We are a start-up that places harvesting robots with tomato growers who are short of pickers.
We need a greenhouse tomato harvesting robot: a driven base with an arm and a gripper, which picks fruit and lays it in crates that stand on the path.

1. Fifty a year. The first ten go to growers this season, so no part may wait for long-lead tooling.
2. It drives on concrete paths at 0.9 m/s, passes gates 1,100 mm wide and is no longer than 1,500 mm. It must turn round in a path 1,800 mm wide.
3. All wheels stay on the ground over humps and hollows of 25 mm. It clears hoses 100 mm high lying between its wheels.
4. It reaches fruit 700 mm out from either side, 600 to 1,500 mm above the floor, coming in from whichever direction the leaves leave open. It reaches into a crate 300 mm high standing up to 400 mm from its side.
5. It grips fruit of 40 to 80 mm with 20 N on each side, and carries 1.5 kg.
6. It finds fruit on both sides and watches the path ahead.
7. It runs on 48 V, for 3 hours at an average of 450 W.
8. It weighs no more than 220 kg, for our van's lift.
9. A stop brings it from full speed to rest within 300 mm, and the arm must not fall. A trapped person can be freed even with a flat battery.
10. It works in damp air up to 35 °C, with dripping and splashing water.
11. Growers' own tools must fit the arm's end: ISO 9409-1-50-4-M6.
12. A failed arm drive is changed on site with hand tools, without measuring the arm's zero again. The battery comes out without lifting the robot.
13. We have a general machine and sheet-metal shop with welding and painting. Suppliers nearby offer castings, forgings, extrusions, mouldings, printed parts, gears, springs, heat treatment and electronics.

## Design

**Turning round in the path**

The path settles the steering. With car steering, a 720 mm wheelbase and 35° of lock, the rear axle's middle runs on a radius of 720 / tan 35° = 1,030 mm and the front corner sweeps a circle of about 3.6 m. That fails in 1.8 m. I therefore drive all four wheels and steer by running the two sides at different speeds. The bumpers' corners then sweep 1,560 mm.

The price is scrubbing. I budget 175 kg; a tally of pieces comes nearer 186 kg, so I size the drives with that, 456 N a wheel. On the spot, at a friction of 0.55, each wheel needs 456 × 0.55 × 360/375 × 0.2 m = 48 N m. A 400 W servo motor with a 50:1 planetary gearbox gives 57 N m lasting and 100 N m peak. On clean dry concrete, at 0.8, the need is 70 N m, so long turns there live off the peak. At 300°/s a 400 mm tyre runs 1.05 m/s.

Rigid axles would lift a wheel on a 25 mm hump. Each wheel instead hangs on two milled 6061 wishbones, 100 mm long, with a coil-over. A hump at one wheel is shared as about 6 mm at each corner, but two diagonal wheels on 25 mm humps ask 12.5 mm of droop from the other two. The wheels have 13.1 mm of droop and 20.8 mm of bump. At 12.5 mm of droop the spring has 95.4 mm of room: one of 94 mm would hang loose, while mine, 105 mm long when free and with 24 N/mm, still presses with (105 − 95.4) × 24 = 230 N. The price is lean: with the arm at full stretch the robot tilts by about 1°, which takes some 24 mm off the fingertips' height. The wishbones' webs are milled down to 5 mm, as the motors would touch webs of 8 mm at 11.7 mm of droop. The motor sits inboard on the upright. The hub runs in two 6006 bearings and slides on the gearbox's spline, so the gearbox carries torque only.

The frame is a 3 mm steel hull welded to 8 mm bulkheads, laser-cut, with the wishbone pivots reamed in line after welding. Its lowest edge is at 145 mm, or 124 mm at full bump.

**Fruit at arm's length**

A lifting column with a level-moving arm would cover the height, but it can only come in level. Leaves demand free direction, so I take six axes. The shoulder axis stands at 1,045 mm, close to the middle of the picking range. Upper arm and forearm are 490 and 420 mm, and it is 455 mm from the fifth axis to the fingertips. For level fruit at 1,500 mm the wrist sits 293 mm above the shoulder, so the tips reach √(910² − 293²) + 455 = 1,316 mm. That is 836 mm beyond the bumpers' ends.

Stretched out, the shoulder joint J2 holds, with estimated masses, 9.2 kg × 0.245 m + 4.1 × 0.73 + 4.1 × 0.91 + 2.5 × 1.15 + 1.5 × 1.34 = 13.9 kg m, or 136 N m. The elbow holds about 55 N m and the wrist about 12 N m. J1 carries no weight on a level floor, only inertia.

Two drive sizes cover this:

- **J1 to J3:** a 1.75 N m motor through a 100:1 strain wave reducer at 80 % gives 140 N m lasting. The reducer allows 140 N m on average and 204 N m peak; its life is rated at 87 N m, so long work at full stretch shortens it.
- **J4 to J6:** the smaller reducer allows 31 N m lasting and 70 N m peak.

The small size cannot hold J2. A larger reducer would not fit the 126 mm joint, as the present one is 110 mm across. So J2 has only 4 N m in hand when holding at full stretch with the tool level. With the tool tilted by some 40°, the wrist's 162 mm offset adds about 4 N m and uses that up; the peak then leaves 64 N m for speeding up. The crossed roller bearing in each reducer takes the link's bending.

Each drive is a closed unit with motor, brake, reducer, two encoders and driver board, built and tested on the bench. It is screwed into its link through holes in its own output flange, and dowels fix its zero. With the next link off, it comes out whole.

The links are hollow elbows and barrels. Milling them from solid wastes metal and cannot reach round the bends, and dies would delay the first ten. Sand-cast A356 with 4.5 mm walls up to the elbow and 4 mm beyond it needs only patterns and cores. The upper arm is an open trough, so that both its drives can be wired; its cast cover closes the section against twisting. Six 6 mm dowels carry about 1.5 kN each at J1's peak: 1,500 / 28.3 = 53 MPa in shear. Small covers are printed in PA12.

The arm must not load the control box's 2 mm sheet. It stands on a 15 mm plate on four 30 mm posts, which pass the load through the shelf into two 40 × 80 × 3 rails. At J2's 140 N m, with posts 283 mm apart across the corners, the worst one sees about 500 N besides its share of the arm's weight. Sideways the robot is far from tipping: 13.9 kg m against 186 × 0.375 = 70.

**Holding a tomato**

Compressed air would need a compressor on board. One gear motor turning a pinion between two racks keeps the fingers centred instead. At 0.6 N m on a 9 mm radius, shared by two racks, each gets 33 N; I expect 24 N at the pad after friction. To carry 1.5 kg, two silicone pads at 24 N need a friction of 14.7 / 48 = 0.31. Each finger travels 45 mm, so the jaws open to 90 mm.

**Power, stopping, cables and water**

The bought battery holds 48 × 30 = 1,440 Wh, which is 3.2 h at 450 W; 20 Ah would give 2.1 h. It lies low, in a tray between the axles.

Two buttons and a radio stop work a safety relay. It cuts the feeds that alone hold all ten brakes open, so they close even if a motor feeds the rail. The arm's large brakes hold 2 × 100 = 200 N m against the 140. Guarded buttons in a hand unit, docked at the rear on a coiled lead, release J1, J2, J3 and the wrist from a small back-up battery, and only during a stop.

The arm's power and bus leads run through its hollow joints. The gripper's and wrist camera's leads run outside, tied to the links, with spiral lengths for the wrist's turns. The wheel leads make a loop in each suspension bay.

The box is welded 5052 sheet with gasketed lid and doors. Each arm joint has a moulded rubber band whose lip reaches over the seam, and the tool flange is blind. Filtered fans cool the box. Three cameras in a turret look ahead and to both sides, a fourth rides on the gripper, and a range sensor hangs under the front bumper's stubs.

**Building it**

The frame is welded and reamed first. Wheel corners, battery tray and deck follow, then the electrical units, and the box is lowered over them. The arm grows outward from its foot; the upper arm comes with both its drives already in, and the gripper goes on as a unit.

**Against the list**

1. First ten in season: open. Seven casting patterns and two band moulds are the tooling to watch; their delivery times are to be asked for before release.
2. Met without scanners: 1.05 m/s, 960 mm wide, 1,308 mm long, 1,560 mm turning circle, all with the arm folded in. With the scanners of point 9, length and turning circle are to be checked, and whether gateposts (1,100 − 960) / 2 = 70 mm away trip them.
3. Met for a hump or hollow under one wheel, up to about 50 mm. Two diagonal wheels on 25 mm humps at once ask 12.5 mm of droop, and there are 13.1, with the springs still pressing; but 11 kg more or less moves the robot by about 2 mm, so this holds only once the spring seats are set to the weighed robot. With hollows under the other two wheels it takes 25 mm: missed. That needs dampers of longer stroke and more room between motors and wishbones. Clearance met, 124 mm at full bump.
4. Reach met with the tool level: 811 mm to the middle of the pads at the worst height. Free direction missed for steep approaches: from straight below, fruit at 1,050 mm is taken only out to about 480 mm, and fruit at 600 mm not at all; nor can fruit at 1,500 mm be taken from straight above. Longer links would overload J2, so I ask the buyer whether steep picks may stay within these limits. Into the crate, tool down, the tips reach 540 mm at the rim's height but only 450 mm at 100 mm above the floor, so at 400 mm they come just inside the near wall. How much of the crate a tilted tool can fill over the rim is to be worked out, then tested.
5. Opening met, 90 mm. The 24 N and the hold on wet fruit are to be tested, and so is holding 1.5 kg at full stretch, where J2 has nothing in hand: if the arm weighs more than estimated or the motor overheats at 35 °C, links or gripper must lose weight.
6. To be tested. The fingertips lie 38° off the wrist camera's axis, and the near jaw covers part of the view when wide open. Should the tips fall outside the view, the mount must lean the camera toward them.
7. 3.2 h by calculation, to be tested.
8. Met on estimate, 175 to 186 kg; to be weighed.
9. Stopping, holding and freeing are to be tested; guarding people near the moving robot is missed. At a friction of 0.5 braking takes 0.11 m, plus the brakes' closing time. A released link sinks slowly. It could press on someone beneath, and buttons fixed to the box would keep the helper away from the link. Their lead therefore reaches 2 m, so that one hand presses while the other lifts the link; that force is to be measured. Someone pinned by the base is freed by lifting the wheels' brakes, with knobs on the motors' inner ends, under the robot. Whether a helper gets at them in time is to be tried; if not, they need a pull from outside. The bumpers have no contact edges, so people are seen, not felt. Safety laser scanners at two opposite corners must stop the wheels before the base touches anyone, through a relay that resets itself, as leaves and crates may trip them too; their places, their fields and that relay's circuit are to be worked out. Beside the robot these always stand in the beams, so the arm needs safety-rated limits on speed and force. Their values, and drives that keep to them even with a fault, are to be worked out, and the force of its touch is to be measured.
10. To be tested, above all the fans' filters in damp air.
11. Met, for tools that centre in the 31.5 mm recess and for those that centre on the 63 mm outer pilot. A plain face, 92 mm across, would shut out the second kind. The pilot stands 7 mm proud and leaves our gripper a smaller seat, 63 mm across.
12. Drives: changed with hand tools, met. The zero is to be tested: a changed drive meets its links at two dowels with 0.1 mm of play each, which can shift the tool by (0.1 / 51 + 0.1 / 57) × 1,340 = 5.0 mm at full stretch. Their holes must be made closer first. The battery in its tray is 135 mm tall and slides out under 145 mm; whether its lead folds flat enough is to be tried.

**Before it goes to growers**

The model that follows has neither of these two yet: scanners, the arm's limits on speed and force. Both hold up every run near people; both, the missing wheel travel, the drives' loose dowel holes and the buyer's answer on steep picks hold up the release.

design.py (build123d, millimetres) builds the pieces and their assembly, and ends with product, the parts list, where each made piece names the folder of its shop programs. Its other words: bodies: what moves as one, the first standing still; joins: how the copies of a body hold; joints: a tree, each at 0 in the pose drawn; stops: copies that meet at the end of a range; loops: pins that close a linkage; couples: gears, screws, belts and cables; rolls: how it runs on the floor; springs: their two ends; cables: drawn only; order: each copy with the way it comes from, and how far; show: about six seconds of the product at work; along: threaded on before the wire is fixed; yearly: how many are made in a year; spec: the ratings, loads, sizes and flows of such a product; drives: what moves each axis; tools: tool points with their payload; tolerances: datums, sizes and fits that matter, by piece. Part 1 of 6:

FILE: design.py
"""Greenhouse tomato harvesting robot: skid-steered base, control box with camera turret, six-axis arm, two-finger gripper."""

from collections import defaultdict
from itertools import combinations
from math import acos, cos, degrees, hypot, pi, radians, sin, tan
from types import SimpleNamespace as Sizes

from build123d import *


# ---------------------------------------------------------------- fasteners and fits

PITCH = {2: 0.4, 2.5: 0.45, 3: 0.5, 4: 0.7, 5: 0.8, 6: 1, 8: 1.25, 10: 1.5}
CLEAR = {2: 2.4, 2.5: 2.9, 3: 3.4, 4: 4.5, 5: 5.5, 6: 6.6, 8: 9, 10: 11}
SINK = {2.5: 5, 3: 6.5, 4: 8, 5: 9.5, 6: 11, 8: 15}  # counterbores for cap screws
CAP_HEAD = {2: (3.8, 1.5), 2.5: (4.5, 2), 3: (5.5, 2.5), 4: (7, 3), 5: (8.5, 4), 6: (10, 5), 8: (13, 6), 10: (16, 8)}  # ISO 4762: head, key
BUTTON_HEAD = {3: (5.7, 1.65, 2), 4: (7.6, 2.2, 2.5), 5: (9.5, 2.75, 3), 6: (10.5, 3.3, 4)}  # ISO 7380: head, height, key
FLAT_HEAD, FLAT_SUNK = 2.24, 0.25  # ISO 10642: head over thread; how far it lies below the face
CLINCH = {4: (5.4, 7.9, 2), 6: (8.7, 11, 4)}  # self-clinching nuts: hole, body, height
CLINCH_HOLE = CLINCH[4][0]
RIVET_NUT = (6, 9, 1, 10)  # M4 blind rivet nut: hole, head, head's height, length
INSERT = (5, 4)  # M4 heat-set insert: diameter, length
WIDE_HOLE = 5.5  # for an M4 that has to find its nut in a welded shell
GLANDS, GLAND_PITCH = {12: (14, 20, 6, 6.2, 0), 16: (19, 23, 8, 8.4, 0), 25: (30, 30, 10, 6.1, 3.9)}, 1.5  # by thread: spanner, height, thread's length, a lead's hole, and how far off the middle if there are three
SLIP = 0.04  # play of a pilot, off the shaft
WIDE_SLIP = 0.1  # the same, on the wide pilots of the arm's castings
BOND = 0.04  # glue line of a bonded seat
TIGHT = 0.02  # press fit in a bored seat; twice this for bushes and dowels
JOURNAL_TIGHT = 0.01  # a bearing on its ground journal, k5
TUBE_PLAY = 0.02  # a joint's cable tube in its bearing, off the tube
WELD_PLAY, FORK_PLAY = 0.3, 0.1  # a side, between welded or bent walls and between milled ones
GASKET_T, GASKET_GAP, GASKET_STOP = 3, 2, 8  # foam, free and squeezed; the sleeve that stops each screw
LEAD = 0.5  # lead-in chamfer

# ---------------------------------------------------------------- base

TRACK, WHEELBASE = 750, 720
TYRE_D, TYRE_W, RIM_D, RIM_W = 400, 150, 204, 116
TYRE_SECTION = [(102, 58, 90), (122, 69, 100), (148, 75, 90), (172, 70, 65), (190, 53, 35), (198, 27, 10)]  # bead to crown: radius, half width, and where the skin faces
TYRE_WALL, TREAD_EDGE = 10, (157, 159, 69)  # the moulded line round the tread: radii, half width at its floor
TREAD_BLOCKS, TREAD_DEPTH, TREAD_GROOVE = 18, 4, 6
TREAD_WAVE = [(-80, 19), (-44, 10), (-20, -9), (16, -7), (44, 7), (80, 10)]  # across, along the tread
TREAD_SIPES = [[(52, 41), (80, 44)], [(-80, 50), (-52, 44)]]
AXLE_Z = TYRE_D / 2
RIM_DISC_X, RIM_DISC_T, RIM_PILOT, WHEEL_CIRCLE = 364, 4, 60, 100  # hub face 4 x 100

PIVOT_X, WISHBONE_L, PIVOT_LOW, PIVOT_HIGH = 175, 100, 160, 290
WISHBONE_W, WISHBONE_T, WISHBONE_WEB, WISHBONE_STEP = 122, 22, (30, 5), 72
BUSH_BORE, BUSH_D, BUSH_FLANGE, BUSH_WALL = 10, 12, 18, 1
PIVOT_WASHER = (8.2, 18, 2)  # between each screw's shoulder and the aluminium: bore, and its flange's diameter and thickness
PIVOT_SPIGOT, PIVOT_RECESS, PIVOT_SHOULDER = (14, 2.5), 2.8, 12  # the washer's spigot, the depth of its seat, and the screw's shoulder
UPRIGHT_X, UPRIGHT_T, UPRIGHT_W, UPRIGHT_FORK, FORK_Z = 251, 36, 80, 52, 240
SHOCK_LOW, SHOCK_HIGH, SHOCK_SEAT, SHOCK_SPRING = (261, 254), (170, 358), 26, (40, 5)  # eyes, eye to spring seat, coil and wire
SHOCK_L = hypot(SHOCK_HIGH[0] - SHOCK_LOW[0], SHOCK_HIGH[1] - SHOCK_LOW[1])
SHOCK_EYE, SHOCK_RING, DAMPER_D, SHOCK_COILS, SHOCK_FREE = (20, 16), 6, 26, 6, 105
SHOCK_SPACER = (UPRIGHT_FORK - SHOCK_EYE[1]) / 2 - WELD_PLAY
WHEEL_TRAVEL, DAMPER_L, PISTON = (-7.5, 12), 54, (16, 8, 22)  # degrees of droop and bump; piston: diameter, length, height
GEARBOX_D, GEARBOX_L, WHEEL_MOTOR_W, WHEEL_MOTOR_L = 62, 70, 60, 120  # lengths
GEARBOX_PILOT, GEARBOX_CIRCLE, GEARBOX_SHAFT_L, GEARBOX_SINK, RELEASE_KNOB = 40, 52, 59, 16, (24, 12)
WHEEL_PLUG, WHEEL_PLUG_X = (22, 12), UPRIGHT_X - GEARBOX_L - WHEEL_MOTOR_L + 20  # the motor's angled plug: width, height
WHEEL_LOOP_X, WHEEL_LOOP_OUT = 140, 30  # the loop in its lead that takes the wheel's travel: how far to the side, and beyond the axle
CARRIER = (36, 20, 30)  # the planet carrier at the root of the gearbox's shaft: diameter, and from what depth to what depth
SPLINES, SPLINE_ROOT, SPLINE_D, SPLINE_W, SPLINE_L, SPLINE_PLAY = 6, 16, 20, 4, 40, (0.2, 0.08)  # ISO 14, 6 x 16 x 20, sliding; play on diameters and flanks
HUB_BEARING, HUB_BEARING_X = (30, 55, 13), (290, 333)  # 6006
HOUSING_D, HOUSING_FLANGE, HOUSING_FLANGE_T, HOUSING_CIRCLE, HOUSING_PILOT = 66, 92, 8, 78, 3
HUB_D, HUB_T, HUB_END, HUB_SPLINED, HUB_BORE, HUB_GROOVE = 124, 12, 273, 37, 22, (28.6, 1.6)  # groove for DIN 471 30 x 1.5
PLUG_SQUEEZE = 0.7  # of the rubber plug that closes the hub

FRAME_HALF, FRAME_LOW, FRAME_TOP, FRAME_PLATE, FRAME_SHEET = 160, 150, 338, 8, 3
BAY_HALF = WISHBONE_W / 2 + PIVOT_WASHER[2] + BUSH_WALL + WELD_PLAY
HULL_HALF = WHEELBASE / 2 - BAY_HALF - FRAME_PLATE
LOBE_R, ARCH, DIP = 15, (93, 180), (50, 110, 292)  # round the pivots; raised lower edge; dip in the upper edge
BAY_TIE_Z, BAY_TIE_H, BAY_TIE_TAB = 215, 60, (30, FRAME_PLATE)  # the plate that spaces a bay's bulkheads; its tabs: height, length
EAR_OUTLINE = [(133, FRAME_TOP), (FRAME_HALF, FRAME_TOP), (184, 346), (184, 372), (156, 372), (133, 348)]
LAMP_X, LAMP_Z, LAMP_SIZE, LAMP_SCREWS = 100, 252, (112, 42, 9), 80
HULL_GLAND, HULL_GLAND_X, HULL_GLAND_Z, GROMMET_HOLE = 16, 70, 295, 12
RISER_Y, RISER_D, RISER_WALL = 0, 80, 2  # cable way from the hull into the box
TRAY_LIP, TRAY_SCREW_Z, TRAY_SCREWS_Y = 36, 170, (-220, 0, 220)
TRAY_TOP = FRAME_LOW + FRAME_SHEET
WHEEL_DRIVER, WHEEL_DRIVER_Z, WHEEL_DRIVER_SCREWS, WHEEL_DRIVER_SOCKETS = (200, 60, 52), 220, (214, 40), 40  # on the inner bulkhead: width, height, depth; the sockets' distance from it

RAIL_X, RAIL_W, RAIL_H, RAIL_WALL, RAIL_HALF, RAIL_BOLTS_Y = 100, 40, 80, 3, 430, (315, 405)
BUMPER, BUMPER_WALL, BUMPER_Z, BUMPER_HALF, BUMPER_FLAT, BUMPER_SWEEP, BUMPER_BEND = 25, 3, 400, 474, 130, 10, 500
BUMPER_FRONT, BUMPER_REAR = 628, 655
SLEEVE_D = 12  # sleeves that keep bolts from crushing the tubes
STUB_X, STUB_END, STUB_BOLTS_Y = RAIL_X - (RAIL_W + BUMPER) / 2, 320, (340, 380)
SENSOR_Y, SENSOR_TOP, SENSOR_SIZE, SENSOR_SCREWS, HANGER_HALF = -572, 351, (76, 56, 36), 44, 48
SENSOR_WINDOW, SENSOR_EYE, SENSOR_EYE_PITCH, SENSOR_BAR = (36, 20), 6, 20, (28, 4)
STAY_Y, STAY_T, STAY_SCREWS_Z, STAY_TOP_X = 240, 20, (272, 294), 244

# ---------------------------------------------------------------- control box

SHEET = 2
SHELF_Z, SHELF_T = FRAME_TOP + RAIL_H, 5
BOX_LOW, DECK_Z, BOX_HALF = SHELF_Z + SHELF_T, 752, 275
BOX_FRONT, BOX_REAR, BOX_CHAMFER = -536, 588, 60
DECK_FRONT, DECK_REAR, BROW_Z, TAIL_Z = -397, 292, 692, 610
NOSE_Y, NOSE_HALF, NOSE_TOP = -627, 122, 661
BOX_FLANGE, DECK_FLANGE = 38, 30
FOOT_SCREWS_X, FOOT_SCREWS_Y = 247, (-260, -40, 170, 500)
LID_SCREWS_X, LID_SCREWS_Y, LID_SCREW_REAR = 250, (-357, -110, 129, 262), (0, 276)
SHELF_OUTLINE = [(NOSE_HALF - 1, NOSE_Y + 1), (BOX_HALF - 1, -474), (BOX_HALF - 1, -456), (258, -440), (258, BOX_REAR)]
DOOR_Y, DOOR_Z, DOOR_SIZE, DOOR_LAP, DOOR_SCREW_IN = 26, 576, (528, 234), 24, 12
DOOR_GASKET_W, DOOR_GASKET_T, DOOR_GAP = 10, 4, 2.5  # foam of 20 to 60 kPa: 26 to 33 % of squeeze is left between the screws
RIB, RIB_BEND, RIB_SEAM, RIB_PLAY = (3, 20), 14, 0.5, (0.5, 2)  # flat bar behind the door's and the opening's edges; how far each stays from the opening's edge
VENT_Y, VENT_Z, VENT_SIZE, VENT_T, VENT_SLATS = -355, 622, 140, 10, 11
FAN_SIZE, FAN_T, FAN_SCREWS, FAN_HOLE, GUARD_WIRE = 120, 25, 105, 114, 1.6
BEACON_AT, BEACON_D, BEACON_FOOT, BEACON_H, BEACON_SCREWS = (160, 250), 62, 27, 61, 36
GLAND_AT, DECK_GLAND = (40, 145), 25
GLAND_SEAL, GLAND_SEAL_GAP = (30, 1.5), 1.25  # flat rubber ring: outside, thickness; squeezed
BUTTON_HOLE, STOP_AT, START_AT = 22.3, (0, 190), (-90, 190)  # across and down the rear slope
RELEASE_AT, RELEASE_PITCH, RELEASES = (-105, 105), 28, ("J1", "J2", "J3", "wrist")  # the arm's brake release buttons, in a hand unit docked on the rear slope
RELEASE_DOCK, RELEASE_HAND, RELEASE_COIL = (130, 90, 4), (120, 44, 32, 21), (36, 110, -23)  # dock; hand unit and closed coil of its lead, each with its distance from the dock's middle
ISOLATOR_AT, CHARGER_AT = (110, 520), (-110, 520)  # across and up the rear wall
ANTENNA_AT, ANTENNA = (130, 100), (60, 14)  # across and down the rear slope; diameter, height
SIDE_STOP_AT = (-380, 490)  # a second stop button, along and up the right wall
STOP_D, STOP_COLLAR, STOP_COLLAR_H, STOP_HEAD, STOP_HEAD_H, STOP_RISE, STOP_TRAVEL = 22, 29.5, 11, 40, 19, 39, 5  # emergency stop, from its data sheet
STOP_NUT, STOP_NUT_H, STOP_SCREW = 29, 6, 5.5
BUTTON_BARREL, BUTTON_BLOCK, ISOLATOR_BLOCK = 13, (20, 38, 47), (52, 52, 70)  # behind the panel: width, length, depth

TURRET_FLOOR_T, TURRET_TOP, TURRET_FRONT, TURRET_REAR = 4, 864, -545, -128
TURRET_BROW, TURRET_CROWN = (98, 827), (108, -401, -166)  # half width and height; half width, front and rear
TURRET_CHIN, TURRET_HALF, TURRET_EAR, TURRET_EAR_SCREW = 135, 163, 24, (175, -165)
SILL_W, SILL_END, SILL_SCREW = 32, 12, (122, -520)  # the frame welded under the turret's walls: width at the sides and at the ends, its front screws
TURRET_SCREWS_X, TURRET_SCREWS_Y = 144, (-360, -170)
TURRET_HOLE_Y, TURRET_HOLE_D = -300, 60
SLOT_Z, SLOT_SIZE, WINDOW_Y, WINDOW_Z, WINDOW_SIZE = 793, (116, 34), -262, 826, (96, 40)
PANE_T, PANE_LAP = 2, 8
NECK_HALF, NECK_REAR, NECK_SCREW = 59, -428, (74, 33)  # screw: across, and up the slope from the brow
FRONT_CAMERA, CAMERA, CAMERA_SCREWS = (122, 38, 26), (90, 25, 25), 45
SIDE_CAMERA_X, BRACKET_W, BRACKET_FOOT, BRACKET_SCREWS = 88, 70, 34, (20, 40)

POST_AT, POST, ARM_PLATE, ARM_PLATE_T, ARM_HOLE = RAIL_X, 30, 240, 15, 60
ARM_SEAT, ARM_SEAT_DEPTH, FOOT_O_RING, FOOT_GROOVE = 200, 0.5, (122, 3), (4, 2.3)  # faced for foot and gasket; the O-ring's bore and cord, its groove's width and depth
BRACE_T, BRACE_MARGIN, BRACE_SCREW_IN = 3, 10, 40

# Units on the shelf and the tray: length, width, height, place, foot screw
UNITS = {
    "Computer": Sizes(size=(160, 200, 75), at=[(0, -375)], m=4),
    "Arm controller": Sizes(size=(200, 120, 55), at=[(0, 215)], m=4),
    "Chassis controller": Sizes(size=(70, 100, 32), at=[(180, -330)], m=4),
    "Router": Sizes(size=(70, 90, 30), at=[(-180, -330)], m=4),
    "Converter 24 V": Sizes(size=(74, 100, 36), at=[(-180, -160)], m=4),
    "Converter 12 V": Sizes(size=(74, 100, 36), at=[(-180, 0)], m=4),
    "Braking resistor": Sizes(size=(44, 160, 26), at=[(-180, 200)], m=4),
    "Fuse block": Sizes(size=(44, 80, 36), at=[(180, -160)], m=4),
    "Contactor": Sizes(size=(52, 52, 62), at=[(180, -20), (180, 100)], m=4),
    "Branch fuse block": Sizes(size=(56, 70, 36), at=[(180, 215)], m=4),
    "Stop receiver": Sizes(size=(70, 90, 36), at=[(-180, 400)], m=4),
    "Release supply": Sizes(size=(70, 90, 36), at=[(180, 400)], m=4),
    "Battery connector": Sizes(size=(48, 36, 50), at=[(74, 0)], m=4),
    "Battery": Sizes(size=(280, 380, 120), at=[(0, 0)], m=6),
}
SHELF_UNITS = [name for name in UNITS if name != "Battery"]
UNIT_FOOT, UNIT_FOOT_T, UNIT_SOCKETS = 14, 3, 8
DIN_Y, DIN_L, DIN_SCREWS = 460, 200, 170  # top hat rail EN 60715, 35 x 7.5
RELAY_X, RELAY_SIZE, TERMINALS_X, TERMINALS_SIZE = -50, (45, 99, 112), 25, (80, 56, 48)

# ---------------------------------------------------------------- arm

FOOT_Z, J1_Z, J2_Z = DECK_Z - 2 * SHEET, 930, 1045
UPPER_ARM_L, FOREARM_L, WRIST_OFFSET, WRIST_L, FLANGE_L = 490, 420, 115, 162, 125
J2_SEAM, J4_SEAM, J5_SEAM, J6_SEAM = 76, 52, 82, 76  # each seam from the axis before it; J3's lies in line with J2's
UPPER_ARM_RISE, FOREARM_RISE, WRIST_RISE = 85, 154, 134
SEAM_GAP, BAND_SUNK, BAND_T = 1, 1.2, 1.5
BAND_LIP, BAND_PRESS, LAND_L, LAND_SUNK = 4.2, 0.6, 5, 2.5  # the band's lip reaches over the seam and is bent out by a greased land of the other link
ACCESS_PLAY, ACCESS_PLUG = 0.7, (0.7, 5)  # an output flange's holes over the screws' heads; their plugs: squeeze, length
FOOT_D, FOOT_T, FOOT_CIRCLE, FOOT_DOWEL, FOOT_COLLAR = 160, 12, 144, 6, (1.5, 4)
FOOT_DOWEL_OUT, FOOT_WASHER, V_RING = 6, (8.7, 14, 1), (6.5, 8)  # bonded seals under the screws; V-ring VL 160: section and fitted width
RIM_Z, RIM_T, RIM_OPENING, TROUGH_DEPTH, COVER_DEPTH = 78, 9, 87, 48, 63
CROWN = [(1, 0), (0.95, 0.38), (0.78, 0.72), (0.45, 0.94), (0, 1)]  # section of cover and trough, in half widths and depths
FLUTES, FLUTE_PITCH, FLUTE_R, FLUTE_DEPTH = 9, 11.5, 9, 1.2
COVER_SCREW_R, COVER_SCREW_X, COVER_SCREW_Z, COVER_BOSS = 48, (0, 165, 325, UPPER_ARM_L), 22, 6
COVER_DOWEL, COVER_DOWEL_X, COVER_DOWEL_Y, COVER_DOWEL_BOSS = (6, 16), (80, 245, 410), 53, 7  # they close the section for J1's torque: 1.5 kN each at its peak
COVER_DOWEL_PLAY, COVER_DOWEL_POSITION = 0.1, 0.04  # their play in the cover, and the zone that their holes keep in both pieces, so that any cover goes onto any arm
COVER_RELIEF = (88, 18)  # milled round each brake: diameter, depth
FOREARM_R, LINK_BLEND = (57, 44), 8
REAR_FACE, REAR_LUG_H, REAR_LUG_D, REAR_CIRCLE = 48, 10, 9, 79  # under the wrist caps
END_CAP_H, WRIST_CAP_H, SHELL_T, SHELL_GAP = 20, 13, 2.4, 0.8
TONGUE_L, TONGUE_FROM, WRIST_NECK_R, WRIST_BLEND = 50, 18, 40, 5
WRIST_COVER_L, WRIST_COVER_FROM, WRIST_COVER_SCREW = 74, 1, (8, 52)  # screw: along the neck, degrees off the crown
WRIST_WINDOW, WRIST_WINDOW_END, WRIST_WINDOW_FLOOR, WRIST_WINDOW_R, SERVICE_LOOP = 56, 4, 7, 12, 24  # open over and behind J5's sockets; half the width of its leads' loop
WRIST_RIBS, WRIST_RIB_STEP = 7, 12
FLANGE_T, ISO_CIRCLE, ISO_PILOT, ISO_RECESS, ISO_DOWEL, ISO_DEPTH, TOOL_SOCKET_Z = 15, 50, 63, 31.5, 6, 7, 22  # ISO 9409-1-50-4-M6
REPEATER, REPEATER_SCREWS = (20, 44, 10), 28
USB_D, USB_PLUG, USB_SCREWS, USB_SOCKET_X = 4.5, (20, 8, 16), 15, 39  # USB Type-C with two M2 locking screws, and its place on the camera
CLIP_W, CLIP_T, CLIP_OFF, CLIP_R = 10, 1.6, 11, 4.3  # lined P-clip: width, both legs, screw to lead, outside of its loop
CAP_CLIP_X, CAP_CLIP_BOSS, MOUNT_CLIP_AT = -19, (11, 5), (78, 118)
USB_SPIRAL_AT, USB_SPIRAL_R, USB_SPIRAL_PITCH, USB_SPIRAL_TURNS = (382, 16, -95), 18, 5.5, 6  # coiled length of the camera's lead, behind the forearm
SPIRAL_AT, SPIRAL_R, SPIRAL_PITCH, SPIRAL_TURNS = (280, 20, -80), 22, 7, 4.75  # coiled length of the gripper's lead, behind the forearm
TIE_W, TIE_T, UPPER_ARM_TIES, FOREARM_TIES, BUNDLE_D = 4.8, 1.2, (115, 370), (120, 250, 320, 355), 15

UPPER_ARM_BUNDLE = [(0, -TROUGH_DEPTH - BUNDLE_D / 2), (-70, -10)]  # the cables at each tie: across, and from the rim

# Joint cartridges. z runs along the axis toward the output, from the reducer's seat
LARGE = Sizes(
    name="Large", radius=63, wall=4.5, band=11, seam=22, bolts=12, m=4, bolt_l=35, bolt_circle=102,
    reducer=110, fixed_h=18, spline=63, output_d=86, output_z=28, output_circle=77, output_l=14,
    flange=6, spigot=64, pilot=88, ring=12, can=84, can_end=-47, rear_circle=77, rear_m=3, rear_l=30,
    stator=70, stack=25, stack_z=-14, winding=5, stator_bore=51, rotor_bore=40, lead_r=29, lead_d=4.5, lead_hole=6,
    front_bearing=(45, 58, 7), rear_bearing=(35, 47, 7), tube_bearing=(25, 32, 4), tube_bore=21,
    cam_z=16, cam_h=7, cam_pilot=32, cam_circle=38, brake_h=12, disc=50, wave_t=0.65, snap_ring=(33.6, 2.3, 1.5), keeper_l=20,
    hub=114, web_top=35, hub_top=38, radial_z=28.5, radial_l=12, rated=140, peak=204, speed=180)
SMALL = Sizes(
    name="Small", radius=46, wall=4, band=9, seam=19, bolts=8, m=3, bolt_l=25, bolt_circle=74,
    reducer=80, fixed_h=14, spline=43, output_d=60, output_z=22, output_circle=53, output_l=10,
    flange=4, spigot=48, pilot=66, ring=9, can=62, can_end=-34, rear_circle=56, rear_m=2.5, rear_l=25,
    stator=50, stack=14, stack_z=-13, winding=4, stator_bore=35, rotor_bore=28, lead_r=21.7, lead_d=3, lead_hole=4.5,
    front_bearing=(30, 42, 7), rear_bearing=(25, 37, 7), tube_bearing=(15, 21, 4), tube_bore=12,
    cam_z=12, cam_h=5, cam_pilot=20, cam_circle=24.5, brake_h=12, disc=38, wave_t=0.45, snap_ring=(24.2, 1.75, 1.2), keeper_l=16,
    hub=83, web_top=27, hub_top=30, radial_z=24.5, radial_l=10, rated=31, peak=70, speed=180)
RATIO, SPIGOT_H, BRAKE_SEAT_T, PRELOAD_GAP, LIP_T, LEAD_ANGLE, CAM_SCREWS = 100, 2, 8, 1.5, 1.5, 90, 4
HOUSING_SPIGOT_H = PRELOAD_GAP + LIP_T
CLOCK_PIN, CLOCK_PLAY, LINK_PIN_L, LINK_PIN_OUT = (3, 12), 0.1, 8, 2.5  # the dowels that give each joint its zero
WAVES, WAVE_W, WAVE_FREE = 3, 2.5, 2.8  # the washer that preloads the rotor's bearings with 40 N
SOCKETS = {"motor": (14, 0), "brake": (14.5, 90), "encoder": (20.8, 90), "power tube": (21, 128), "bus tube": (25.5, 158), "bus link": (25.5, 202), "power link": (21, 232)}  # on the driver board: radius, angle
PLUG_H = {"brake": 8, "encoder": 6.3, "bus": 8}  # JST PH, SH and PHD, mated; their leads leave upward
SIDE_PLUGS, SIDE_OUTLET = {"motor": (13.3, 5.2, 20), "power": (10.2, 5.2, 20)}, 17.5  # MR30 and XT30, mated; their leads leave sideways at this height
PLUG_PINS = {"motor": (3, 3.5, 1.9), "power": (2, 5, 1.8)}  # MR30 and XT30: pins, pitch, hole
DRIVE_PIN, DRIVE_PIN_OUT, DRIVE_PIN_BELOW = (3, 5), 1.2, 5  # turns the brake disc: size, how far it stands out, and below the brake seat
BOARD_D, BOARD_HOLE, BOARD_T, BOARD_CIRCLE, STANDOFFS, ENCODER_TRACK = 64, 20, 1.6, 54, (10, 6), 5.5
BOARD_NOTCH, NOTCH_LEADS = (25, 10), (29, 3.7)  # from this radius, so wide; where the leads pass it: radius, and the thin ones' offset
HEAT_BLOCK, HEAT_BLOCK_X, HEAT_SCREWS, HEAT_PAD = (10, 44, 16), 24, 32, (8, 40, 2)  # leads a large joint's driver heat into brake and housing
for size in (LARGE, SMALL):
    size.shoulder = size.can_end + SPIGOT_H - LIP_T
    size.rear_z = size.shoulder - size.rear_bearing[2]
    size.brake_z = size.can_end - BRAKE_SEAT_T
    size.brake_end = size.brake_z - size.brake_h
    size.shaft_end = size.brake_end - 5
    size.reader_z = size.brake_end - STANDOFFS[0]
    size.board_z = size.reader_z - BOARD_T - STANDOFFS[1]

# ---------------------------------------------------------------- gripper: z from the tool flange, x along the jaws

ADAPTER_D, ADAPTER_T, ADAPTER_DISH, ADAPTER_FLOOR = 106, 22, 72, 10
ADAPTER_PILOT, BASE_CIRCLE, BASE_SCREW_ANGLE, BASE_SINK = 2, 88, 55, 4.5  # the gripper's base ring comes off the adapter by screws that stand clear of its head
CHEEK_T, CHEEK_W, CHEEK_END, CHEEK_SCREWS = 8, 36, 226, 20
CHEEK_SLOT, CHEEK_SLOT_Y, CHEEK_SLOT_Z = (28, 4), 12, (90, 158)
HEAD_L, HEAD_W, HEAD_Z, HEAD_TOP, HEAD_SCREW_Z = 80, 44, 200, 239, 212
GRIP_MOTOR_Z, GRIP_MOTOR_D, GRIP_MOTOR_L, GRIP_MOTOR_CIRCLE, GRIP_BOSS, GRIP_SHAFT, GRIP_WALL = 220, 28, 71, 22, 16, 6, 4
MODULE, PINION_TEETH, PINION_HUB, PINION_ROOM = 1, 18, 14, 32
RACK_L, RACK_W, RACK_H, RACK_AHEAD, RACK_PLAY = 80, 9, 9, 28, 0.08
PINION_R = MODULE * PINION_TEETH / 2
RACK_Y = PINION_R + 4.4
LID_T, LID_SCREWS, SPACER = 3, (22, 33), (5.5, 3.5)
JAW_OPEN, JAW_TRAVEL, FINGER_TIP, FINGER_T, FINGER_W, FINGER_SCREWS, PAD = 15, 45, 330, 4, (14, 9), (16, 23), (2, 9, 50)
GRIP_DRIVER, GRIP_DRIVER_Z, GRIP_LEAD_Z, GRIP_GLAND = (58, 40, 104), 88, 135, 12
MOUNT_Z, MOUNT_TOP, MOUNT_W, MOUNT_WALL, MOUNT_SCREWS_Z, WRIST_CAMERA_X = (104, 172), 118, 60, 5, (120, 150), 103
MOUNT_SLOT, MOUNT_SLOT_AT = (14, 5), (64, 160)

UP, DOWN = (Align.CENTER, Align.CENTER, Align.MIN), (Align.CENTER, Align.CENTER, Align.MAX)
CUT = Mode.SUBTRACT


# ================================================================ features

def disc(d, z0, z1, mode=Mode.ADD):
    with Locations((0, 0, min(z0, z1))):
        Cylinder(d / 2, abs(z1 - z0), align=UP, mode=mode)


def hole(d, depth):
    Cylinder(d / 2, depth, align=DOWN, mode=CUT)


def tapped(m, depth):
    """A blind thread, with its core hole two pitches deeper."""
    hole(m, depth)
    hole(m - PITCH[m], depth + 2 * PITCH[m])


def counterbored(m, sink, depth):
    hole(SINK[m], sink)
    hole(CLEAR[m], depth)


def countersunk(m, depth):
    mouth = FLAT_HEAD * m / 2 + FLAT_SUNK
    add(turned([(0, 0.5), (mouth + 0.5, 0.5), (CLEAR[m] / 2, CLEAR[m] / 2 - mouth), (CLEAR[m] / 2, -depth), (0, -depth)]), mode=CUT)


def turned(corners):
    """A body of revolution about z through corners (radius, z), or (radius, z, chamfer)."""
    points = []
    for before, here, after in zip(corners[-1:] + corners[:-1], corners, corners[1:] + corners[:1]):
        at = Vector(here[:2])
        points += [at + (Vector(other[:2]) - at).normalized() * here[2] for other in (before, after)] if len(here) > 2 else [at]
    with BuildPart() as body:
        with BuildSketch(Plane.XZ):
            with BuildLine():
                Polyline(*points, close=True)
            make_face()
        revolve(axis=Axis.Z)
    return body.part


def prism(corners, plane, depth, both=False, radius=0):
    with BuildPart() as body:
        with BuildSketch(plane) as outline:
            with BuildLine():
                Polyline(*corners, close=True)
            make_face()
            if radius:
                fillet(outline.vertices(), radius)
        extrude(amount=depth, dir=plane.z_dir, both=both)
    return body.part


def mirrored(half):
    """An outline from its half at +x."""
    return list(half) + [(-x, *rest) for x, *rest in reversed(half)]


def facing(at, way):
    """A place whose z points along way."""
    return Plane(at, z_dir=way).location


def polar(r, angle, z=0):
    return r * cos(radians(angle)), r * sin(radians(angle)), z


def circle_of(d, count, z=0, start=0):
    return [Rot(0, 0, start + 360 * k / count) * Pos(d / 2, 0, z) for k in range(count)]


def around(radius, count, z, start=0):
    """Places on a cylinder that look outward."""
    return [spot * Rot(0, 90, 0) for spot in circle_of(2 * radius, count, z, start)]


def flipped(spots):
    return [spot * Rot(180, 0, 0) for spot in spots]


def normal_of(facet):
    points = [Vector(p) for p in facet]
    return sum((a.cross(b) for a, b in zip(points, points[1:] + points[:1])), Vector()).normalized()


def folded(t, facets):
    """Sheet metal with an inside radius of t. Each facet lists the corners of its back face, anticlockwise seen from the front; facets that share an edge are bent there."""
    rims = [[(tuple(a), tuple(b)) for a, b in zip(f, f[1:] + f[:1])] for f in facets]
    faces, normals = [Face(Wire.make_polygon(f)) for f in facets], [normal_of(f) for f in facets]
    bends = []
    for i, k in combinations(range(len(facets)), 2):
        for a, b in ((Vector(a), Vector(b)) for a, b in rims[i] if (b, a) in rims[k]):
            along, angle = (b - a).normalized(), normals[i].get_angle(normals[k])
            way = 1 if normals[i].cross(normals[k]).dot(along) > 0 else -1
            radius = t if way > 0 else 2 * t
            setback, sides = radius * tan(radians(angle / 2)), {i: normals[i].cross(along), k: along.cross(normals[k])}
            p, q = a - along * 60, b + along * 60
            for n, inward in sides.items():
                faces[n] = (faces[n] - Face(Wire.make_polygon([p - inward * t, q - inward * t, q + inward * setback, p + inward * setback]))).faces()[0]
            bends.append((i, a, b, sides, setback, Axis(a + sides[i] * setback - normals[i] * radius * way, along * way), angle))
    with BuildPart() as sheet:
        for face, normal in zip(faces, normals):
            extrude(face, amount=t, dir=normal)
        for i, a, b, sides, setback, axis, angle in bends:
            along = (b - a).normalized()
            ends = [[(v.center() - a).dot(along) for v in faces[n].vertices() if abs((v.center() - a).dot(inward) - setback) < 1e-4] for n, inward in sides.items()]
            p, q = (a + sides[i] * setback + along * s for s in (max(0, *map(min, ends)), min((b - a).length, *map(max, ends))))
            revolve(Face(Wire.make_polygon([p, q, q + normals[i] * t, p + normals[i] * t])), axis, angle)
    return sheet.part


def strip(t, bends, y0, y1):
    """Sheet folded along y through bends (x, z), with its thickness to the left of that path."""
    return folded(t, [[(a[0], y0, a[1]), (b[0], y0, b[1]), (b[0], y1, b[1]), (a[0], y1, a[1])] for a, b in zip(bends, bends[1:])])


# ================================================================ base
# Corner pieces lie round the middle of an axle, on the floor, with x outward; wheel pieces lie along z.

UPRIGHT_FACE = UPRIGHT_X + UPRIGHT_T
OUTER_PIVOT_X = PIVOT_X + WISHBONE_L
FORK_HALF = UPRIGHT_W / 2 + PIVOT_WASHER[2] + BUSH_WALL + FORK_PLAY
ON_AXLE = Pos(0, 0, AXLE_Z) * Rot(0, 90, 0)
PIVOTS = [(side * PIVOT_X, z) for side in (1, -1) for z in (PIVOT_LOW, PIVOT_HIGH)]
LAMP_HOLES = [(side * LAMP_X + k * LAMP_SCREWS / 2, LAMP_Z) for side in (1, -1) for k in (1, -1)]
TRAY_SPOTS = [facing((side * FRAME_HALF, y, TRAY_SCREW_Z), (side, 0, 0)) for side in (1, -1) for y in TRAY_SCREWS_Y]
STAY_SPOTS = [facing((side * (FRAME_HALF - FRAME_SHEET), STAY_Y, z), (-side, 0, 0)) for side in (1, -1) for z in STAY_SCREWS_Z]
HANGER_TOP = BUMPER_Z - BUMPER / 2 - RIVET_NUT[2] - SHEET
HANGER_SPOTS = flipped(Pos(side * STUB_X, SENSOR_Y + 8, HANGER_TOP) for side in (1, -1))
HULL_GLANDS = [Pos(k * HULL_GLAND_X, HULL_GLAND_Z, FRAME_PLATE) for k in (-1, 0, 1)]
WHEEL_DRIVER_HOLES = flipped(Pos(a * WHEEL_DRIVER_SCREWS[0] / 2, WHEEL_DRIVER_Z + b * WHEEL_DRIVER_SCREWS[1] / 2) for a in (1, -1) for b in (1, -1))


def unit_holes(unit):
    """The foot holes of a cased unit: four, or two on a narrow one."""
    length, width, _ = unit.size
    return [(x, side * (width + UNIT_FOOT) / 2) for x in ((0,) if length < 80 else (25 - length / 2, length / 2 - 25)) for side in (1, -1)]


def unit_spots(name, z):
    return [Pos(x + dx, y + dy, z) for x, y in UNITS[name].at for dx, dy in unit_holes(UNITS[name])]


def bulkhead(low=(), top=()):
    """The plate that carries the wishbones; low and top: what its lower and upper edges do toward the middle."""
    edge = PIVOT_X + LOBE_R
    half = [*low, (edge, PIVOT_LOW - LOBE_R), (edge, PIVOT_HIGH + LOBE_R), (FRAME_HALF + 8, FRAME_TOP), *top]
    with BuildPart() as plate:
        add(prism(mirrored(half), Plane.XY, FRAME_PLATE, radius=12))
        with Locations(*[(x, z, FRAME_PLATE) for x, z in PIVOTS]):
            hole(BUSH_D, FRAME_PLATE)
        with Locations((0, BAY_TIE_Z)):
            Box(FRAME_PLATE + WELD_PLAY, BAY_TIE_TAB[0] + WELD_PLAY, FRAME_PLATE, align=UP, mode=CUT)
    return plate.part


def make_bay_tie():
    """Its shoulders set the bay's width at the lower pivots; its tabs are welded in the bulkheads and ground flush."""
    with BuildPart() as tie:
        with BuildSketch():
            Rectangle(BAY_TIE_H, 2 * BAY_HALF)
            Rectangle(BAY_TIE_TAB[0], 2 * (BAY_HALF + BAY_TIE_TAB[1]))
        extrude(amount=FRAME_PLATE / 2, both=True)
    return tie.part


def make_end_bulkhead():
    with BuildPart() as plate:
        add(bulkhead([ARCH, (FRAME_HALF - 14, PIVOT_LOW - LOBE_R)], [(DIP[1], FRAME_TOP), (DIP[0], DIP[2])]))
        with Locations(*[(x, z, FRAME_PLATE) for x, z in LAMP_HOLES]):
            hole(CLEAR[4], FRAME_PLATE)
        with Locations((LAMP_X, LAMP_Z, FRAME_PLATE), (-LAMP_X, LAMP_Z, FRAME_PLATE)):  # lamp leads
            hole(GROMMET_HOLE, FRAME_PLATE)
    return plate.part


def make_inner_bulkhead():
    """It closes the battery's room."""
    with BuildPart() as plate:
        add(bulkhead())
        with Locations(*HULL_GLANDS):
            hole(HULL_GLAND, FRAME_PLATE)
        with Locations(*WHEEL_DRIVER_HOLES):
            hole(4, FRAME_PLATE)
    return plate.part


def make_wheel_driver():
    """It stays on its bulkhead, plugged in, when the battery's tray comes down."""
    width, height, depth = WHEEL_DRIVER
    with BuildPart() as case:
        with Locations((0, WHEEL_DRIVER_Z)):
            Box(width, height, depth, align=DOWN)
            Box(width + 2 * UNIT_FOOT, height, UNIT_FOOT_T, align=DOWN)
        chamfer(case.edges().filter_by(Axis.Y).group_by(Axis.Z)[0], 3)
        with Locations((0, WHEEL_DRIVER_Z + height / 2, -WHEEL_DRIVER_SOCKETS)):
            Box(160, 2 * UNIT_SOCKETS, 16)
        with Locations(*flipped(WHEEL_DRIVER_HOLES)):
            hole(CLEAR[4], UNIT_FOOT_T)
    return case.part


def make_riser():
    with BuildPart() as riser:
        disc(RISER_D, FRAME_TOP - FRAME_SHEET, BOX_LOW)
        disc(RISER_D - 2 * RISER_WALL, FRAME_TOP - FRAME_SHEET, BOX_LOW, CUT)
    return riser.part


def make_roof():
    with BuildPart() as roof:
        Box(2 * FRAME_HALF, 2 * BAY_HALF, FRAME_PLATE, align=DOWN)
        with Locations(*[(side * RAIL_X, y - WHEELBASE / 2) for side in (1, -1) for y in RAIL_BOLTS_Y]):
            hole(8, FRAME_PLATE)
    return roof.part


def make_shock_ear():
    with BuildPart() as ear:
        add(prism(EAR_OUTLINE, Plane.XY, FRAME_PLATE))
        fillet([e for e in ear.edges().filter_by(Axis.Z) if e.center().Y > FRAME_TOP], 8)
        with Locations((*SHOCK_HIGH, FRAME_PLATE)):
            hole(8.4, FRAME_PLATE)
    return ear.part


def make_hull():
    x, top = FRAME_HALF - FRAME_SHEET, FRAME_TOP - FRAME_SHEET
    with BuildPart() as hull:
        add(strip(FRAME_SHEET, [(-x, FRAME_LOW), (-x, top), (x, top), (x, FRAME_LOW)], -HULL_HALF, HULL_HALF))
        with Locations(*TRAY_SPOTS, *flipped(spot * Pos(0, 0, -FRAME_SHEET) for spot in STAY_SPOTS)):
            hole(CLEAR[6], FRAME_SHEET)
        with Locations((0, RISER_Y, FRAME_TOP)):
            hole(RISER_D + 0.4, FRAME_SHEET)
    return hull.part


def make_battery_tray():
    """A pan whose lips reach up inside the hull: splashes stay out, and dew drains at its corners."""
    x, y, top = FRAME_HALF - 2 * FRAME_SHEET - WELD_PLAY, HULL_HALF - FRAME_SHEET - 1, FRAME_LOW + TRAY_LIP
    corners = [Vector(a * x, b * y, TRAY_TOP) for a, b in ((1, 1), (1, -1), (-1, -1), (-1, 1))]
    floor, lips = [], []
    for a, b in zip(corners, corners[1:] + corners[:1]):
        p, q = (tuple(end + (other - end).normalized() * 2 * FRAME_SHEET) for end, other in ((a, b), (b, a)))
        floor += [tuple(a), p, q]
        lips.append([q, p, (*p[:2], top), (*q[:2], top)])
    with BuildPart() as tray:
        add(folded(FRAME_SHEET, [floor, *lips]))
        with Locations(*TRAY_SPOTS):
            hole(CLINCH[6][0], FRAME_HALF - x)
        with Locations(*unit_spots("Battery", TRAY_TOP)):
            hole(CLINCH[6][0], FRAME_SHEET)
    return tray.part


def make_pivot_washer():
    """Stepped: its spigot is bonded into the aluminium, and the screw's shoulder stands in its counterbore, so that the neck is only pulled."""
    bore, outside, t = PIVOT_WASHER
    spigot, low = (PIVOT_SPIGOT[0] - BOND) / 2, -PIVOT_SPIGOT[1]
    return turned([(bore / 2, low), (spigot, low, 0.3), (spigot, 0), (outside / 2, 0), (outside / 2, t, 0.3), (BUSH_BORE / 2, t, 0.3), (BUSH_BORE / 2, 0), (bore / 2, 0)])


def make_wishbone():
    end, fork, web = WISHBONE_T / 2, FORK_HALF, WISHBONE_WEB[0] - WISHBONE_T / 2
    half = [(WISHBONE_W / 2, -end), (WISHBONE_W / 2, WISHBONE_STEP), (fork + FRAME_PLATE, WISHBONE_STEP), (fork + FRAME_PLATE, WISHBONE_L + end),
            (fork, WISHBONE_L + end), (fork, web)]
    with BuildPart() as arm:
        add(prism([(x, y) for y, x in mirrored(half)], Plane.XY, end, both=True))
        roots = [e for e in arm.edges().filter_by(Axis.Z) if round(e.center().X) in (web, WISHBONE_STEP) and abs(e.center().Y) < WISHBONE_W / 2 - 1]
        fillet(roots, 7)
        with Locations((0, 0, WISHBONE_WEB[1] - end)):  # room for the wheel motor
            Box(WISHBONE_STEP, 2 * fork, WISHBONE_T, align=UP, mode=CUT)
        with Locations(*[facing((0, side * WISHBONE_W / 2, 0), (0, side, 0)) for side in (1, -1)]):
            tapped(8, 15)
            hole(PIVOT_SPIGOT[0], PIVOT_RECESS)
        with Locations(*[facing((WISHBONE_L, side * (fork + FRAME_PLATE), 0), (0, side, 0)) for side in (1, -1)]):
            hole(BUSH_D, FRAME_PLATE)
    return arm.part


def make_upright():
    end = WISHBONE_T / 2
    with BuildPart() as upright:
        with BuildSketch(Plane.YZ.offset(UPRIGHT_X)) as outline:
            with Locations((0, (PIVOT_LOW + PIVOT_HIGH) / 2)):
                Rectangle(UPRIGHT_W, PIVOT_HIGH - PIVOT_LOW + 2 * end)
            with Locations((0, FORK_Z)):
                RectangleRounded(UPRIGHT_FORK, PIVOT_HIGH, 9, align=(Align.CENTER, Align.MIN), mode=CUT)
        extrude(amount=UPRIGHT_T)
        with Locations(ON_AXLE * Pos(0, 0, UPRIGHT_FACE)):
            pilot, seat, floor = GEARBOX_PILOT / 2, HOUSING_D / 2, -HOUSING_PILOT - LEAD
            add(turned([(0, 0), (seat + LEAD, 0), (seat, -LEAD), (seat, floor), (pilot, floor), (pilot, LEAD - UPRIGHT_T), (pilot + LEAD, -UPRIGHT_T), (0, -UPRIGHT_T)]), mode=CUT)
            with Locations(*circle_of(GEARBOX_CIRCLE, 4, start=45)):
                counterbored(5, GEARBOX_SINK, UPRIGHT_T)
            with Locations(*circle_of(HOUSING_CIRCLE, 4, start=45)):
                tapped(6, 14)
        for side in (1, -1):
            with Locations(facing((OUTER_PIVOT_X, side * UPRIGHT_W / 2, PIVOT_LOW), (0, side, 0))):
                tapped(8, 15)
            for (x, z), d in (((OUTER_PIVOT_X, PIVOT_HIGH), 8), (SHOCK_LOW, 8.4)):
                with Locations(facing((x, side * UPRIGHT_W / 2, z), (0, side, 0))):
                    hole(d, UPRIGHT_W / 2)
            with Locations(*[facing((OUTER_PIVOT_X, side * UPRIGHT_W / 2, z), (0, side, 0)) for z in (PIVOT_LOW, PIVOT_HIGH)]):
                hole(PIVOT_SPIGOT[0], PIVOT_RECESS)
    return upright.part


def make_bearing_housing():
    seat, width = HUB_BEARING[1] - TIGHT, HUB_BEARING[2]
    start, end, flange = UPRIGHT_FACE - HOUSING_PILOT, HUB_BEARING_X[1] + width, UPRIGHT_FACE + HOUSING_FLANGE_T
    pilot, inner = (HOUSING_D - SLIP) / 2, HUB_BEARING_X[0] + width
    with BuildPart() as housing:
        add(turned([(seat / 2, start, LEAD), (pilot, start, LEAD), (pilot, UPRIGHT_FACE), (HOUSING_FLANGE / 2, UPRIGHT_FACE, LEAD), (HOUSING_FLANGE / 2, flange, LEAD),
                    (HOUSING_D / 2, flange), (HOUSING_D / 2, end, 1), (seat / 2, end, LEAD), (seat / 2, end - width), (seat / 2 - 3, end - width), (seat / 2 - 3, inner), (seat / 2, inner)]))
        with Locations(*circle_of(HOUSING_CIRCLE, 4, flange, 45)):
            hole(CLEAR[6], HOUSING_FLANGE_T)
    return housing.part


def spline_section(play=(0, 0)):
    """The wheel drive's spline, less its play on diameters and flanks."""
    with BuildSketch() as section:
        Circle((SPLINE_ROOT - play[0]) / 2)
        with PolarLocations(SPLINE_ROOT / 2, SPLINES):
            Rectangle(SPLINE_D - SPLINE_ROOT + 1, SPLINE_W - play[1])
        Circle((SPLINE_D - play[0]) / 2, mode=Mode.INTERSECT)
    return section.sketch


def make_wheel_hub(stock=0):
    """Its own bearings alone locate it: it slides on the gearbox's spline. stock is left on the journal for the grinder."""
    journal, shoulder, flange = (HUB_BEARING[0] + JOURNAL_TIGHT) / 2 + stock, HUB_BEARING_X[1] + HUB_BEARING[2], RIM_DISC_X - HUB_T
    groove, pilot, end = HUB_BEARING_X[0], (RIM_PILOT - 0.1) / 2, RIM_DISC_X + RIM_DISC_T + 1
    with BuildPart() as hub:
        add(turned([(SPLINE_ROOT / 2, HUB_END, LEAD), (journal, HUB_END, 1), (journal, groove - HUB_GROOVE[1]), (HUB_GROOVE[0] / 2, groove - HUB_GROOVE[1]),
                    (HUB_GROOVE[0] / 2, groove), (journal, groove), (journal, shoulder), (HUB_BEARING[0] / 2 + 3, shoulder), (HUB_BEARING[0] / 2 + 3, flange), (HUB_D / 2, flange, 1),
                    (HUB_D / 2, RIM_DISC_X, 1), (pilot, RIM_DISC_X), (pilot, end, 1), (HUB_BORE / 2, end, LEAD), (HUB_BORE / 2, HUB_END + HUB_SPLINED), (SPLINE_ROOT / 2, HUB_END + HUB_SPLINED)]))
        extrude(Plane.XY.offset(HUB_END) * spline_section(), amount=HUB_SPLINED, mode=CUT)
        with Locations(*circle_of(WHEEL_CIRCLE, 4, RIM_DISC_X)):
            hole(10, HUB_T)
        with Locations(*circle_of(HOUSING_CIRCLE, 4, RIM_DISC_X, 45)):  # for the driver
            hole(12, HUB_T)
    return hub.part


def tyre_body(under=0):
    """The tyre's section swept round, so far under its skin."""
    half = [(r - under * cos(radians(a)), w - under * sin(radians(a))) for r, w, a in TYRE_SECTION]
    with BuildPart() as body:
        with BuildSketch(Plane.XZ):
            with BuildLine():
                skin = Spline(*half, (TYRE_D / 2 - under, 0), *[(r, -w) for r, w in reversed(half)])
                Line(skin @ 0, skin @ 1)
            make_face()
        revolve(axis=Axis.Z)
    return body.part

def make_tyre():
    inner, outer, floor = TREAD_EDGE
    with BuildPart() as groove:
        for line, width in ((TREAD_WAVE, TREAD_GROOVE), *((sipe, TREAD_GROOVE / 2) for sipe in TREAD_SIPES)):
            with BuildSketch(Plane.YZ.offset(0.7 * TYRE_D / 2)):
                with BuildLine():
                    edges = [Spline(*[(along + side * width / 2, across) for across, along in line]) for side in (1, -1)]
                    Line(edges[0] @ 0, edges[1] @ 0)
                    Line(edges[0] @ 1, edges[1] @ 1)
                make_face()
            extrude(amount=TYRE_D / 4, dir=(1, 0, 0))
        add(tyre_body(TREAD_DEPTH), mode=CUT)
        disc(inner + outer, -TYRE_W, TYRE_W, CUT)
    with BuildPart() as tyre:
        add(tyre_body())
        add(tyre_body(TYRE_WALL), mode=CUT)
        add([turned([(inner, side * floor), (outer, side * floor), (outer, side * TYRE_W), (inner, side * TYRE_W)]) for side in (1, -1)], mode=CUT)
        add([Rot(0, 0, 360 * (k + 0.53) / TREAD_BLOCKS) * groove.part for k in range(TREAD_BLOCKS)], mode=CUT)
    return tyre.part


def make_rim():
    r, w, face = RIM_D / 2, RIM_W / 2, RIM_DISC_X - TRACK / 2
    outside = [(r + 2, w + 7), (r + 2, w), (r, w), (r, 30), (r - 10, 20)]
    inside = [(r - 13, 21), (r - 3, 31), (r - 3, w + 7)]
    with BuildPart() as rim:
        add(turned(outside + [(a, -b) for a, b in reversed(outside)] + [(a, -b) for a, b in reversed(inside)] + inside))
        disc(2 * r - 24, face, face + RIM_DISC_T)
        with Locations((0, 0, face + RIM_DISC_T)):
            hole(RIM_PILOT, RIM_DISC_T)
            with Locations(*circle_of(WHEEL_CIRCLE, 4)):
                hole(CLEAR[10], RIM_DISC_T)
            with Locations(*circle_of(140, 4, start=45)):
                hole(20, RIM_DISC_T)
        with Locations(facing((r - 9, 0, 24), (-1, 0, 1))):  # valve
            Cylinder(4, 30, align=UP)
    return rim.part


def make_wheel_motor():
    rear = UPRIGHT_X - GEARBOX_L
    with BuildPart() as motor:
        with Locations((0, 0, rear)):
            Box(WHEEL_MOTOR_W, WHEEL_MOTOR_W, WHEEL_MOTOR_L, align=DOWN)
        chamfer(motor.edges().filter_by(Axis.Z), 9)
        disc(GEARBOX_D, rear, UPRIGHT_X)
        disc(GEARBOX_PILOT - SLIP, UPRIGHT_X, UPRIGHT_X + 3)
        disc(SPLINE_D - SPLINE_PLAY[0] + 0.1, UPRIGHT_X - CARRIER[2], UPRIGHT_X + 3, CUT)
        disc(CARRIER[0] + 0.2, UPRIGHT_X - CARRIER[2] - 0.1, UPRIGHT_X - CARRIER[1] + 0.1, CUT)
        with Locations(*circle_of(GEARBOX_CIRCLE, 4, UPRIGHT_X, 45)):
            hole(5, 12)
        with Locations(facing((-WHEEL_MOTOR_W / 2, 0, WHEEL_PLUG_X), (-1, 0, 0))):  # plug
            Box(WHEEL_PLUG[0], *WHEEL_PLUG, align=UP)
        with Locations((0, 0, rear - WHEEL_MOTOR_L)):  # the knob that lifts the brake for towing
            Cylinder(RELEASE_KNOB[0] / 2, RELEASE_KNOB[1] / 3, align=DOWN)
            Box(RELEASE_KNOB[0] - 2, 5, RELEASE_KNOB[1], align=DOWN)
    return motor.part


def make_wheel_motor_shaft():
    end, r = UPRIGHT_X + GEARBOX_SHAFT_L, (SPLINE_D - SPLINE_PLAY[0]) / 2
    with BuildPart() as shaft:
        extrude(Plane.XY.offset(end) * spline_section(SPLINE_PLAY), amount=-SPLINE_L)
        add(turned([(r - 1, end), (r + 1, end), (r + 1, end - 2)]), mode=CUT)
        disc(2 * r, UPRIGHT_X - CARRIER[1], end - SPLINE_L)
        disc(CARRIER[0], UPRIGHT_X - CARRIER[2], UPRIGHT_X - CARRIER[1])
    return shaft.part


def make_hub_plug():
    r = (HUB_BORE + PLUG_SQUEEZE) / 2
    return turned([(0, 1.5), (r + 2, 1.5, LEAD), (r + 2, 0), (r, 0), (r, -8, LEAD), (r - 1.2, -8), (r - 1.2, 0), (0, 0)])


def make_circlip():
    with BuildPart() as clip:
        disc(HUB_GROOVE[0] + 7, HUB_BEARING_X[0] - 1.5, HUB_BEARING_X[0])
        disc(HUB_GROOVE[0], HUB_END, HUB_BEARING_X[0], CUT)
        with Locations((HUB_GROOVE[0] / 2, 0, HUB_BEARING_X[0])):
            Box(12, 3, 6, mode=CUT)
    return clip.part


def shock_eye(z, neck_to):
    with BuildPart() as end:
        with Locations((0, 0, z)):
            Cylinder(SHOCK_EYE[0] / 2, SHOCK_EYE[1], rotation=(90, 0, 0))
        disc(14, z, neck_to)
        with Locations((0, 0, z)):
            Cylinder(4.05, SHOCK_EYE[1], rotation=(90, 0, 0), mode=CUT)
    return end.part


def shock_stroke(angle):
    """How much longer the coil-over is with the wishbones raised by angle."""
    x, z = SHOCK_LOW[0] - WISHBONE_L * (1 - cos(radians(angle))), SHOCK_LOW[1] + WISHBONE_L * sin(radians(angle))
    return hypot(SHOCK_HIGH[0] - x, SHOCK_HIGH[1] - z) - SHOCK_L


def make_damper_body():
    piston = SHOCK_SEAT + PISTON[2]
    with BuildPart() as body:
        add(shock_eye(0, SHOCK_SEAT))
        disc(DAMPER_D, SHOCK_SEAT - SHOCK_RING - 3, SHOCK_SEAT + DAMPER_L)
        disc(PISTON[0] + 0.1, piston + shock_stroke(WHEEL_TRAVEL[1]), piston + PISTON[1] + shock_stroke(WHEEL_TRAVEL[0]), CUT)
        disc(10.1, piston, SHOCK_SEAT + DAMPER_L, CUT)
    return body.part


def make_damper_rod():
    with BuildPart() as rod:
        add(shock_eye(SHOCK_L, SHOCK_L - SHOCK_SEAT))
        disc(SHOCK_SPRING[0] + 2, SHOCK_L - SHOCK_SEAT, SHOCK_L - SHOCK_SEAT + 4)
        disc(10, SHOCK_SEAT + PISTON[2], SHOCK_L - SHOCK_SEAT)
        disc(PISTON[0], SHOCK_SEAT + PISTON[2], SHOCK_SEAT + PISTON[2] + PISTON[1])
    return rod.part


def make_suspension_spring():
    with BuildPart() as spring:
        disc(SHOCK_SPRING[0], 0, SHOCK_L - 2 * SHOCK_SEAT)
        disc(SHOCK_SPRING[0] - 2 * SHOCK_SPRING[1], 0, SHOCK_L, CUT)
    return spring.part


def make_lamp():
    with BuildPart() as lamp:
        with BuildSketch():
            RectangleRounded(*LAMP_SIZE[:2], 14)
        extrude(amount=LAMP_SIZE[2])
        fillet(lamp.faces().sort_by(Axis.Z)[-1].edges(), 4)
        with Locations(*flipped(circle_of(LAMP_SCREWS, 2))):
            hole(4, 7)
    return lamp.part


def box_section(w, h, wall):
    with BuildSketch() as section:
        RectangleRounded(w, h, wall + 1)
        RectangleRounded(w - 2 * wall, h - 2 * wall, 1, mode=CUT)
    return section.sketch


def bumper_runs():
    """The middle straight and each end's straight."""
    sweep = radians(BUMPER_SWEEP)
    return 2 * BUMPER_FLAT, round((BUMPER_HALF - BUMPER_FLAT - BUMPER_BEND * sin(sweep)) / cos(sweep))


def make_bumper():
    """Along x, with its ends swept toward +y."""
    with BuildPart() as bumper:
        with BuildLine() as path:
            middle = Line((-BUMPER_FLAT, 0), (BUMPER_FLAT, 0))
            for side in (1, -1):
                bend = JernArc((side * BUMPER_FLAT, 0), (side, 0), BUMPER_BEND, side * BUMPER_SWEEP)
                end = Line(bend @ 1, bend @ 1 + (bend % 1) * bumper_runs()[1])
        sweep(Plane(end @ 1, x_dir=(0, 0, 1), z_dir=end % 1) * box_section(BUMPER, BUMPER, BUMPER_WALL), path.wire())
    return bumper.part


def stub(reach):
    """Along y, from beside the rail's end to the bumper."""
    with BuildPart() as tube:
        extrude(Plane.XZ.offset(-STUB_END) * box_section(BUMPER, BUMPER, BUMPER_WALL), amount=reach - BUMPER / 2 - STUB_END, dir=(0, 1, 0))
        with Locations(*[facing((BUMPER / 2, y, 0), (1, 0, 0)) for y in STUB_BOLTS_Y]):
            hole(SLEEVE_D + 0.2, BUMPER_WALL)
            hole(CLEAR[8], BUMPER)
    return tube.part


def make_front_stub():
    with BuildPart() as tube:
        add(stub(BUMPER_FRONT))
        with Locations(facing((0, -HANGER_SPOTS[0].position.Y, -BUMPER / 2), (0, 0, -1))):
            hole(RIVET_NUT[0], BUMPER_WALL)
    return tube.part


def make_rear_stub():
    return stub(BUMPER_REAR)


def make_tube_plug():
    """Its ribs are drawn as they lie, folded, in the tube."""
    inside = BUMPER - 2 * BUMPER_WALL + TIGHT
    with BuildPart() as plug:
        with BuildSketch():
            RectangleRounded(BUMPER, BUMPER, BUMPER_WALL + 1)
        extrude(amount=4)
        fillet(plug.faces().sort_by(Axis.Z)[-1].edges(), 1.6)
        with BuildSketch(*[Plane.XY.offset(-2.8 * k) for k in range(1, 5)]):
            RectangleRounded(inside, inside, 1.2)
        extrude(amount=0.9)
        with BuildSketch():
            RectangleRounded(inside - 2.4, inside - 2.4, 0.8)
        extrude(amount=-13)
        Box(inside - 5.6, inside - 5.6, 13, align=DOWN, mode=CUT)
    return plug.part


def make_sensor_hanger():
    top, foot, half = HANGER_TOP, STUB_X + BUMPER / 2, SENSOR_SIZE[1] / 2
    with BuildPart() as hanger:
        add(strip(SHEET, mirrored([(foot, top), (HANGER_HALF, top), (HANGER_HALF, SENSOR_TOP)])[::-1], SENSOR_Y - half, SENSOR_Y + half))
        with Locations(*HANGER_SPOTS):
            hole(CLEAR[4], SHEET)
        with Locations(Pos(0, SENSOR_Y)):
            with Locations(*circle_of(SENSOR_SCREWS, 2, SENSOR_TOP + SHEET)):
                hole(CLEAR[4], SHEET)
    return hanger.part


def make_range_sensor():
    length, depth, height = SENSOR_SIZE
    with BuildPart() as sensor:
        Box(length, depth, height, align=DOWN)
        chamfer(sensor.edges().filter_by(Axis.Z), 2)
        with Locations(*circle_of(SENSOR_SCREWS, 2)):
            hole(4, 8)
        add(sensor_pane(), mode=CUT)
    return sensor.part


SENSOR_FACE = Plane((0, -SENSOR_SIZE[1] / 2, -SENSOR_SIZE[2] / 2), x_dir=(1, 0, 0), z_dir=(0, -1, 0))


def sensor_pane():
    with BuildPart() as pane:
        with BuildSketch(SENSOR_FACE):
            RectangleRounded(*SENSOR_WINDOW, 5)
        extrude(amount=-2)
    return pane.part
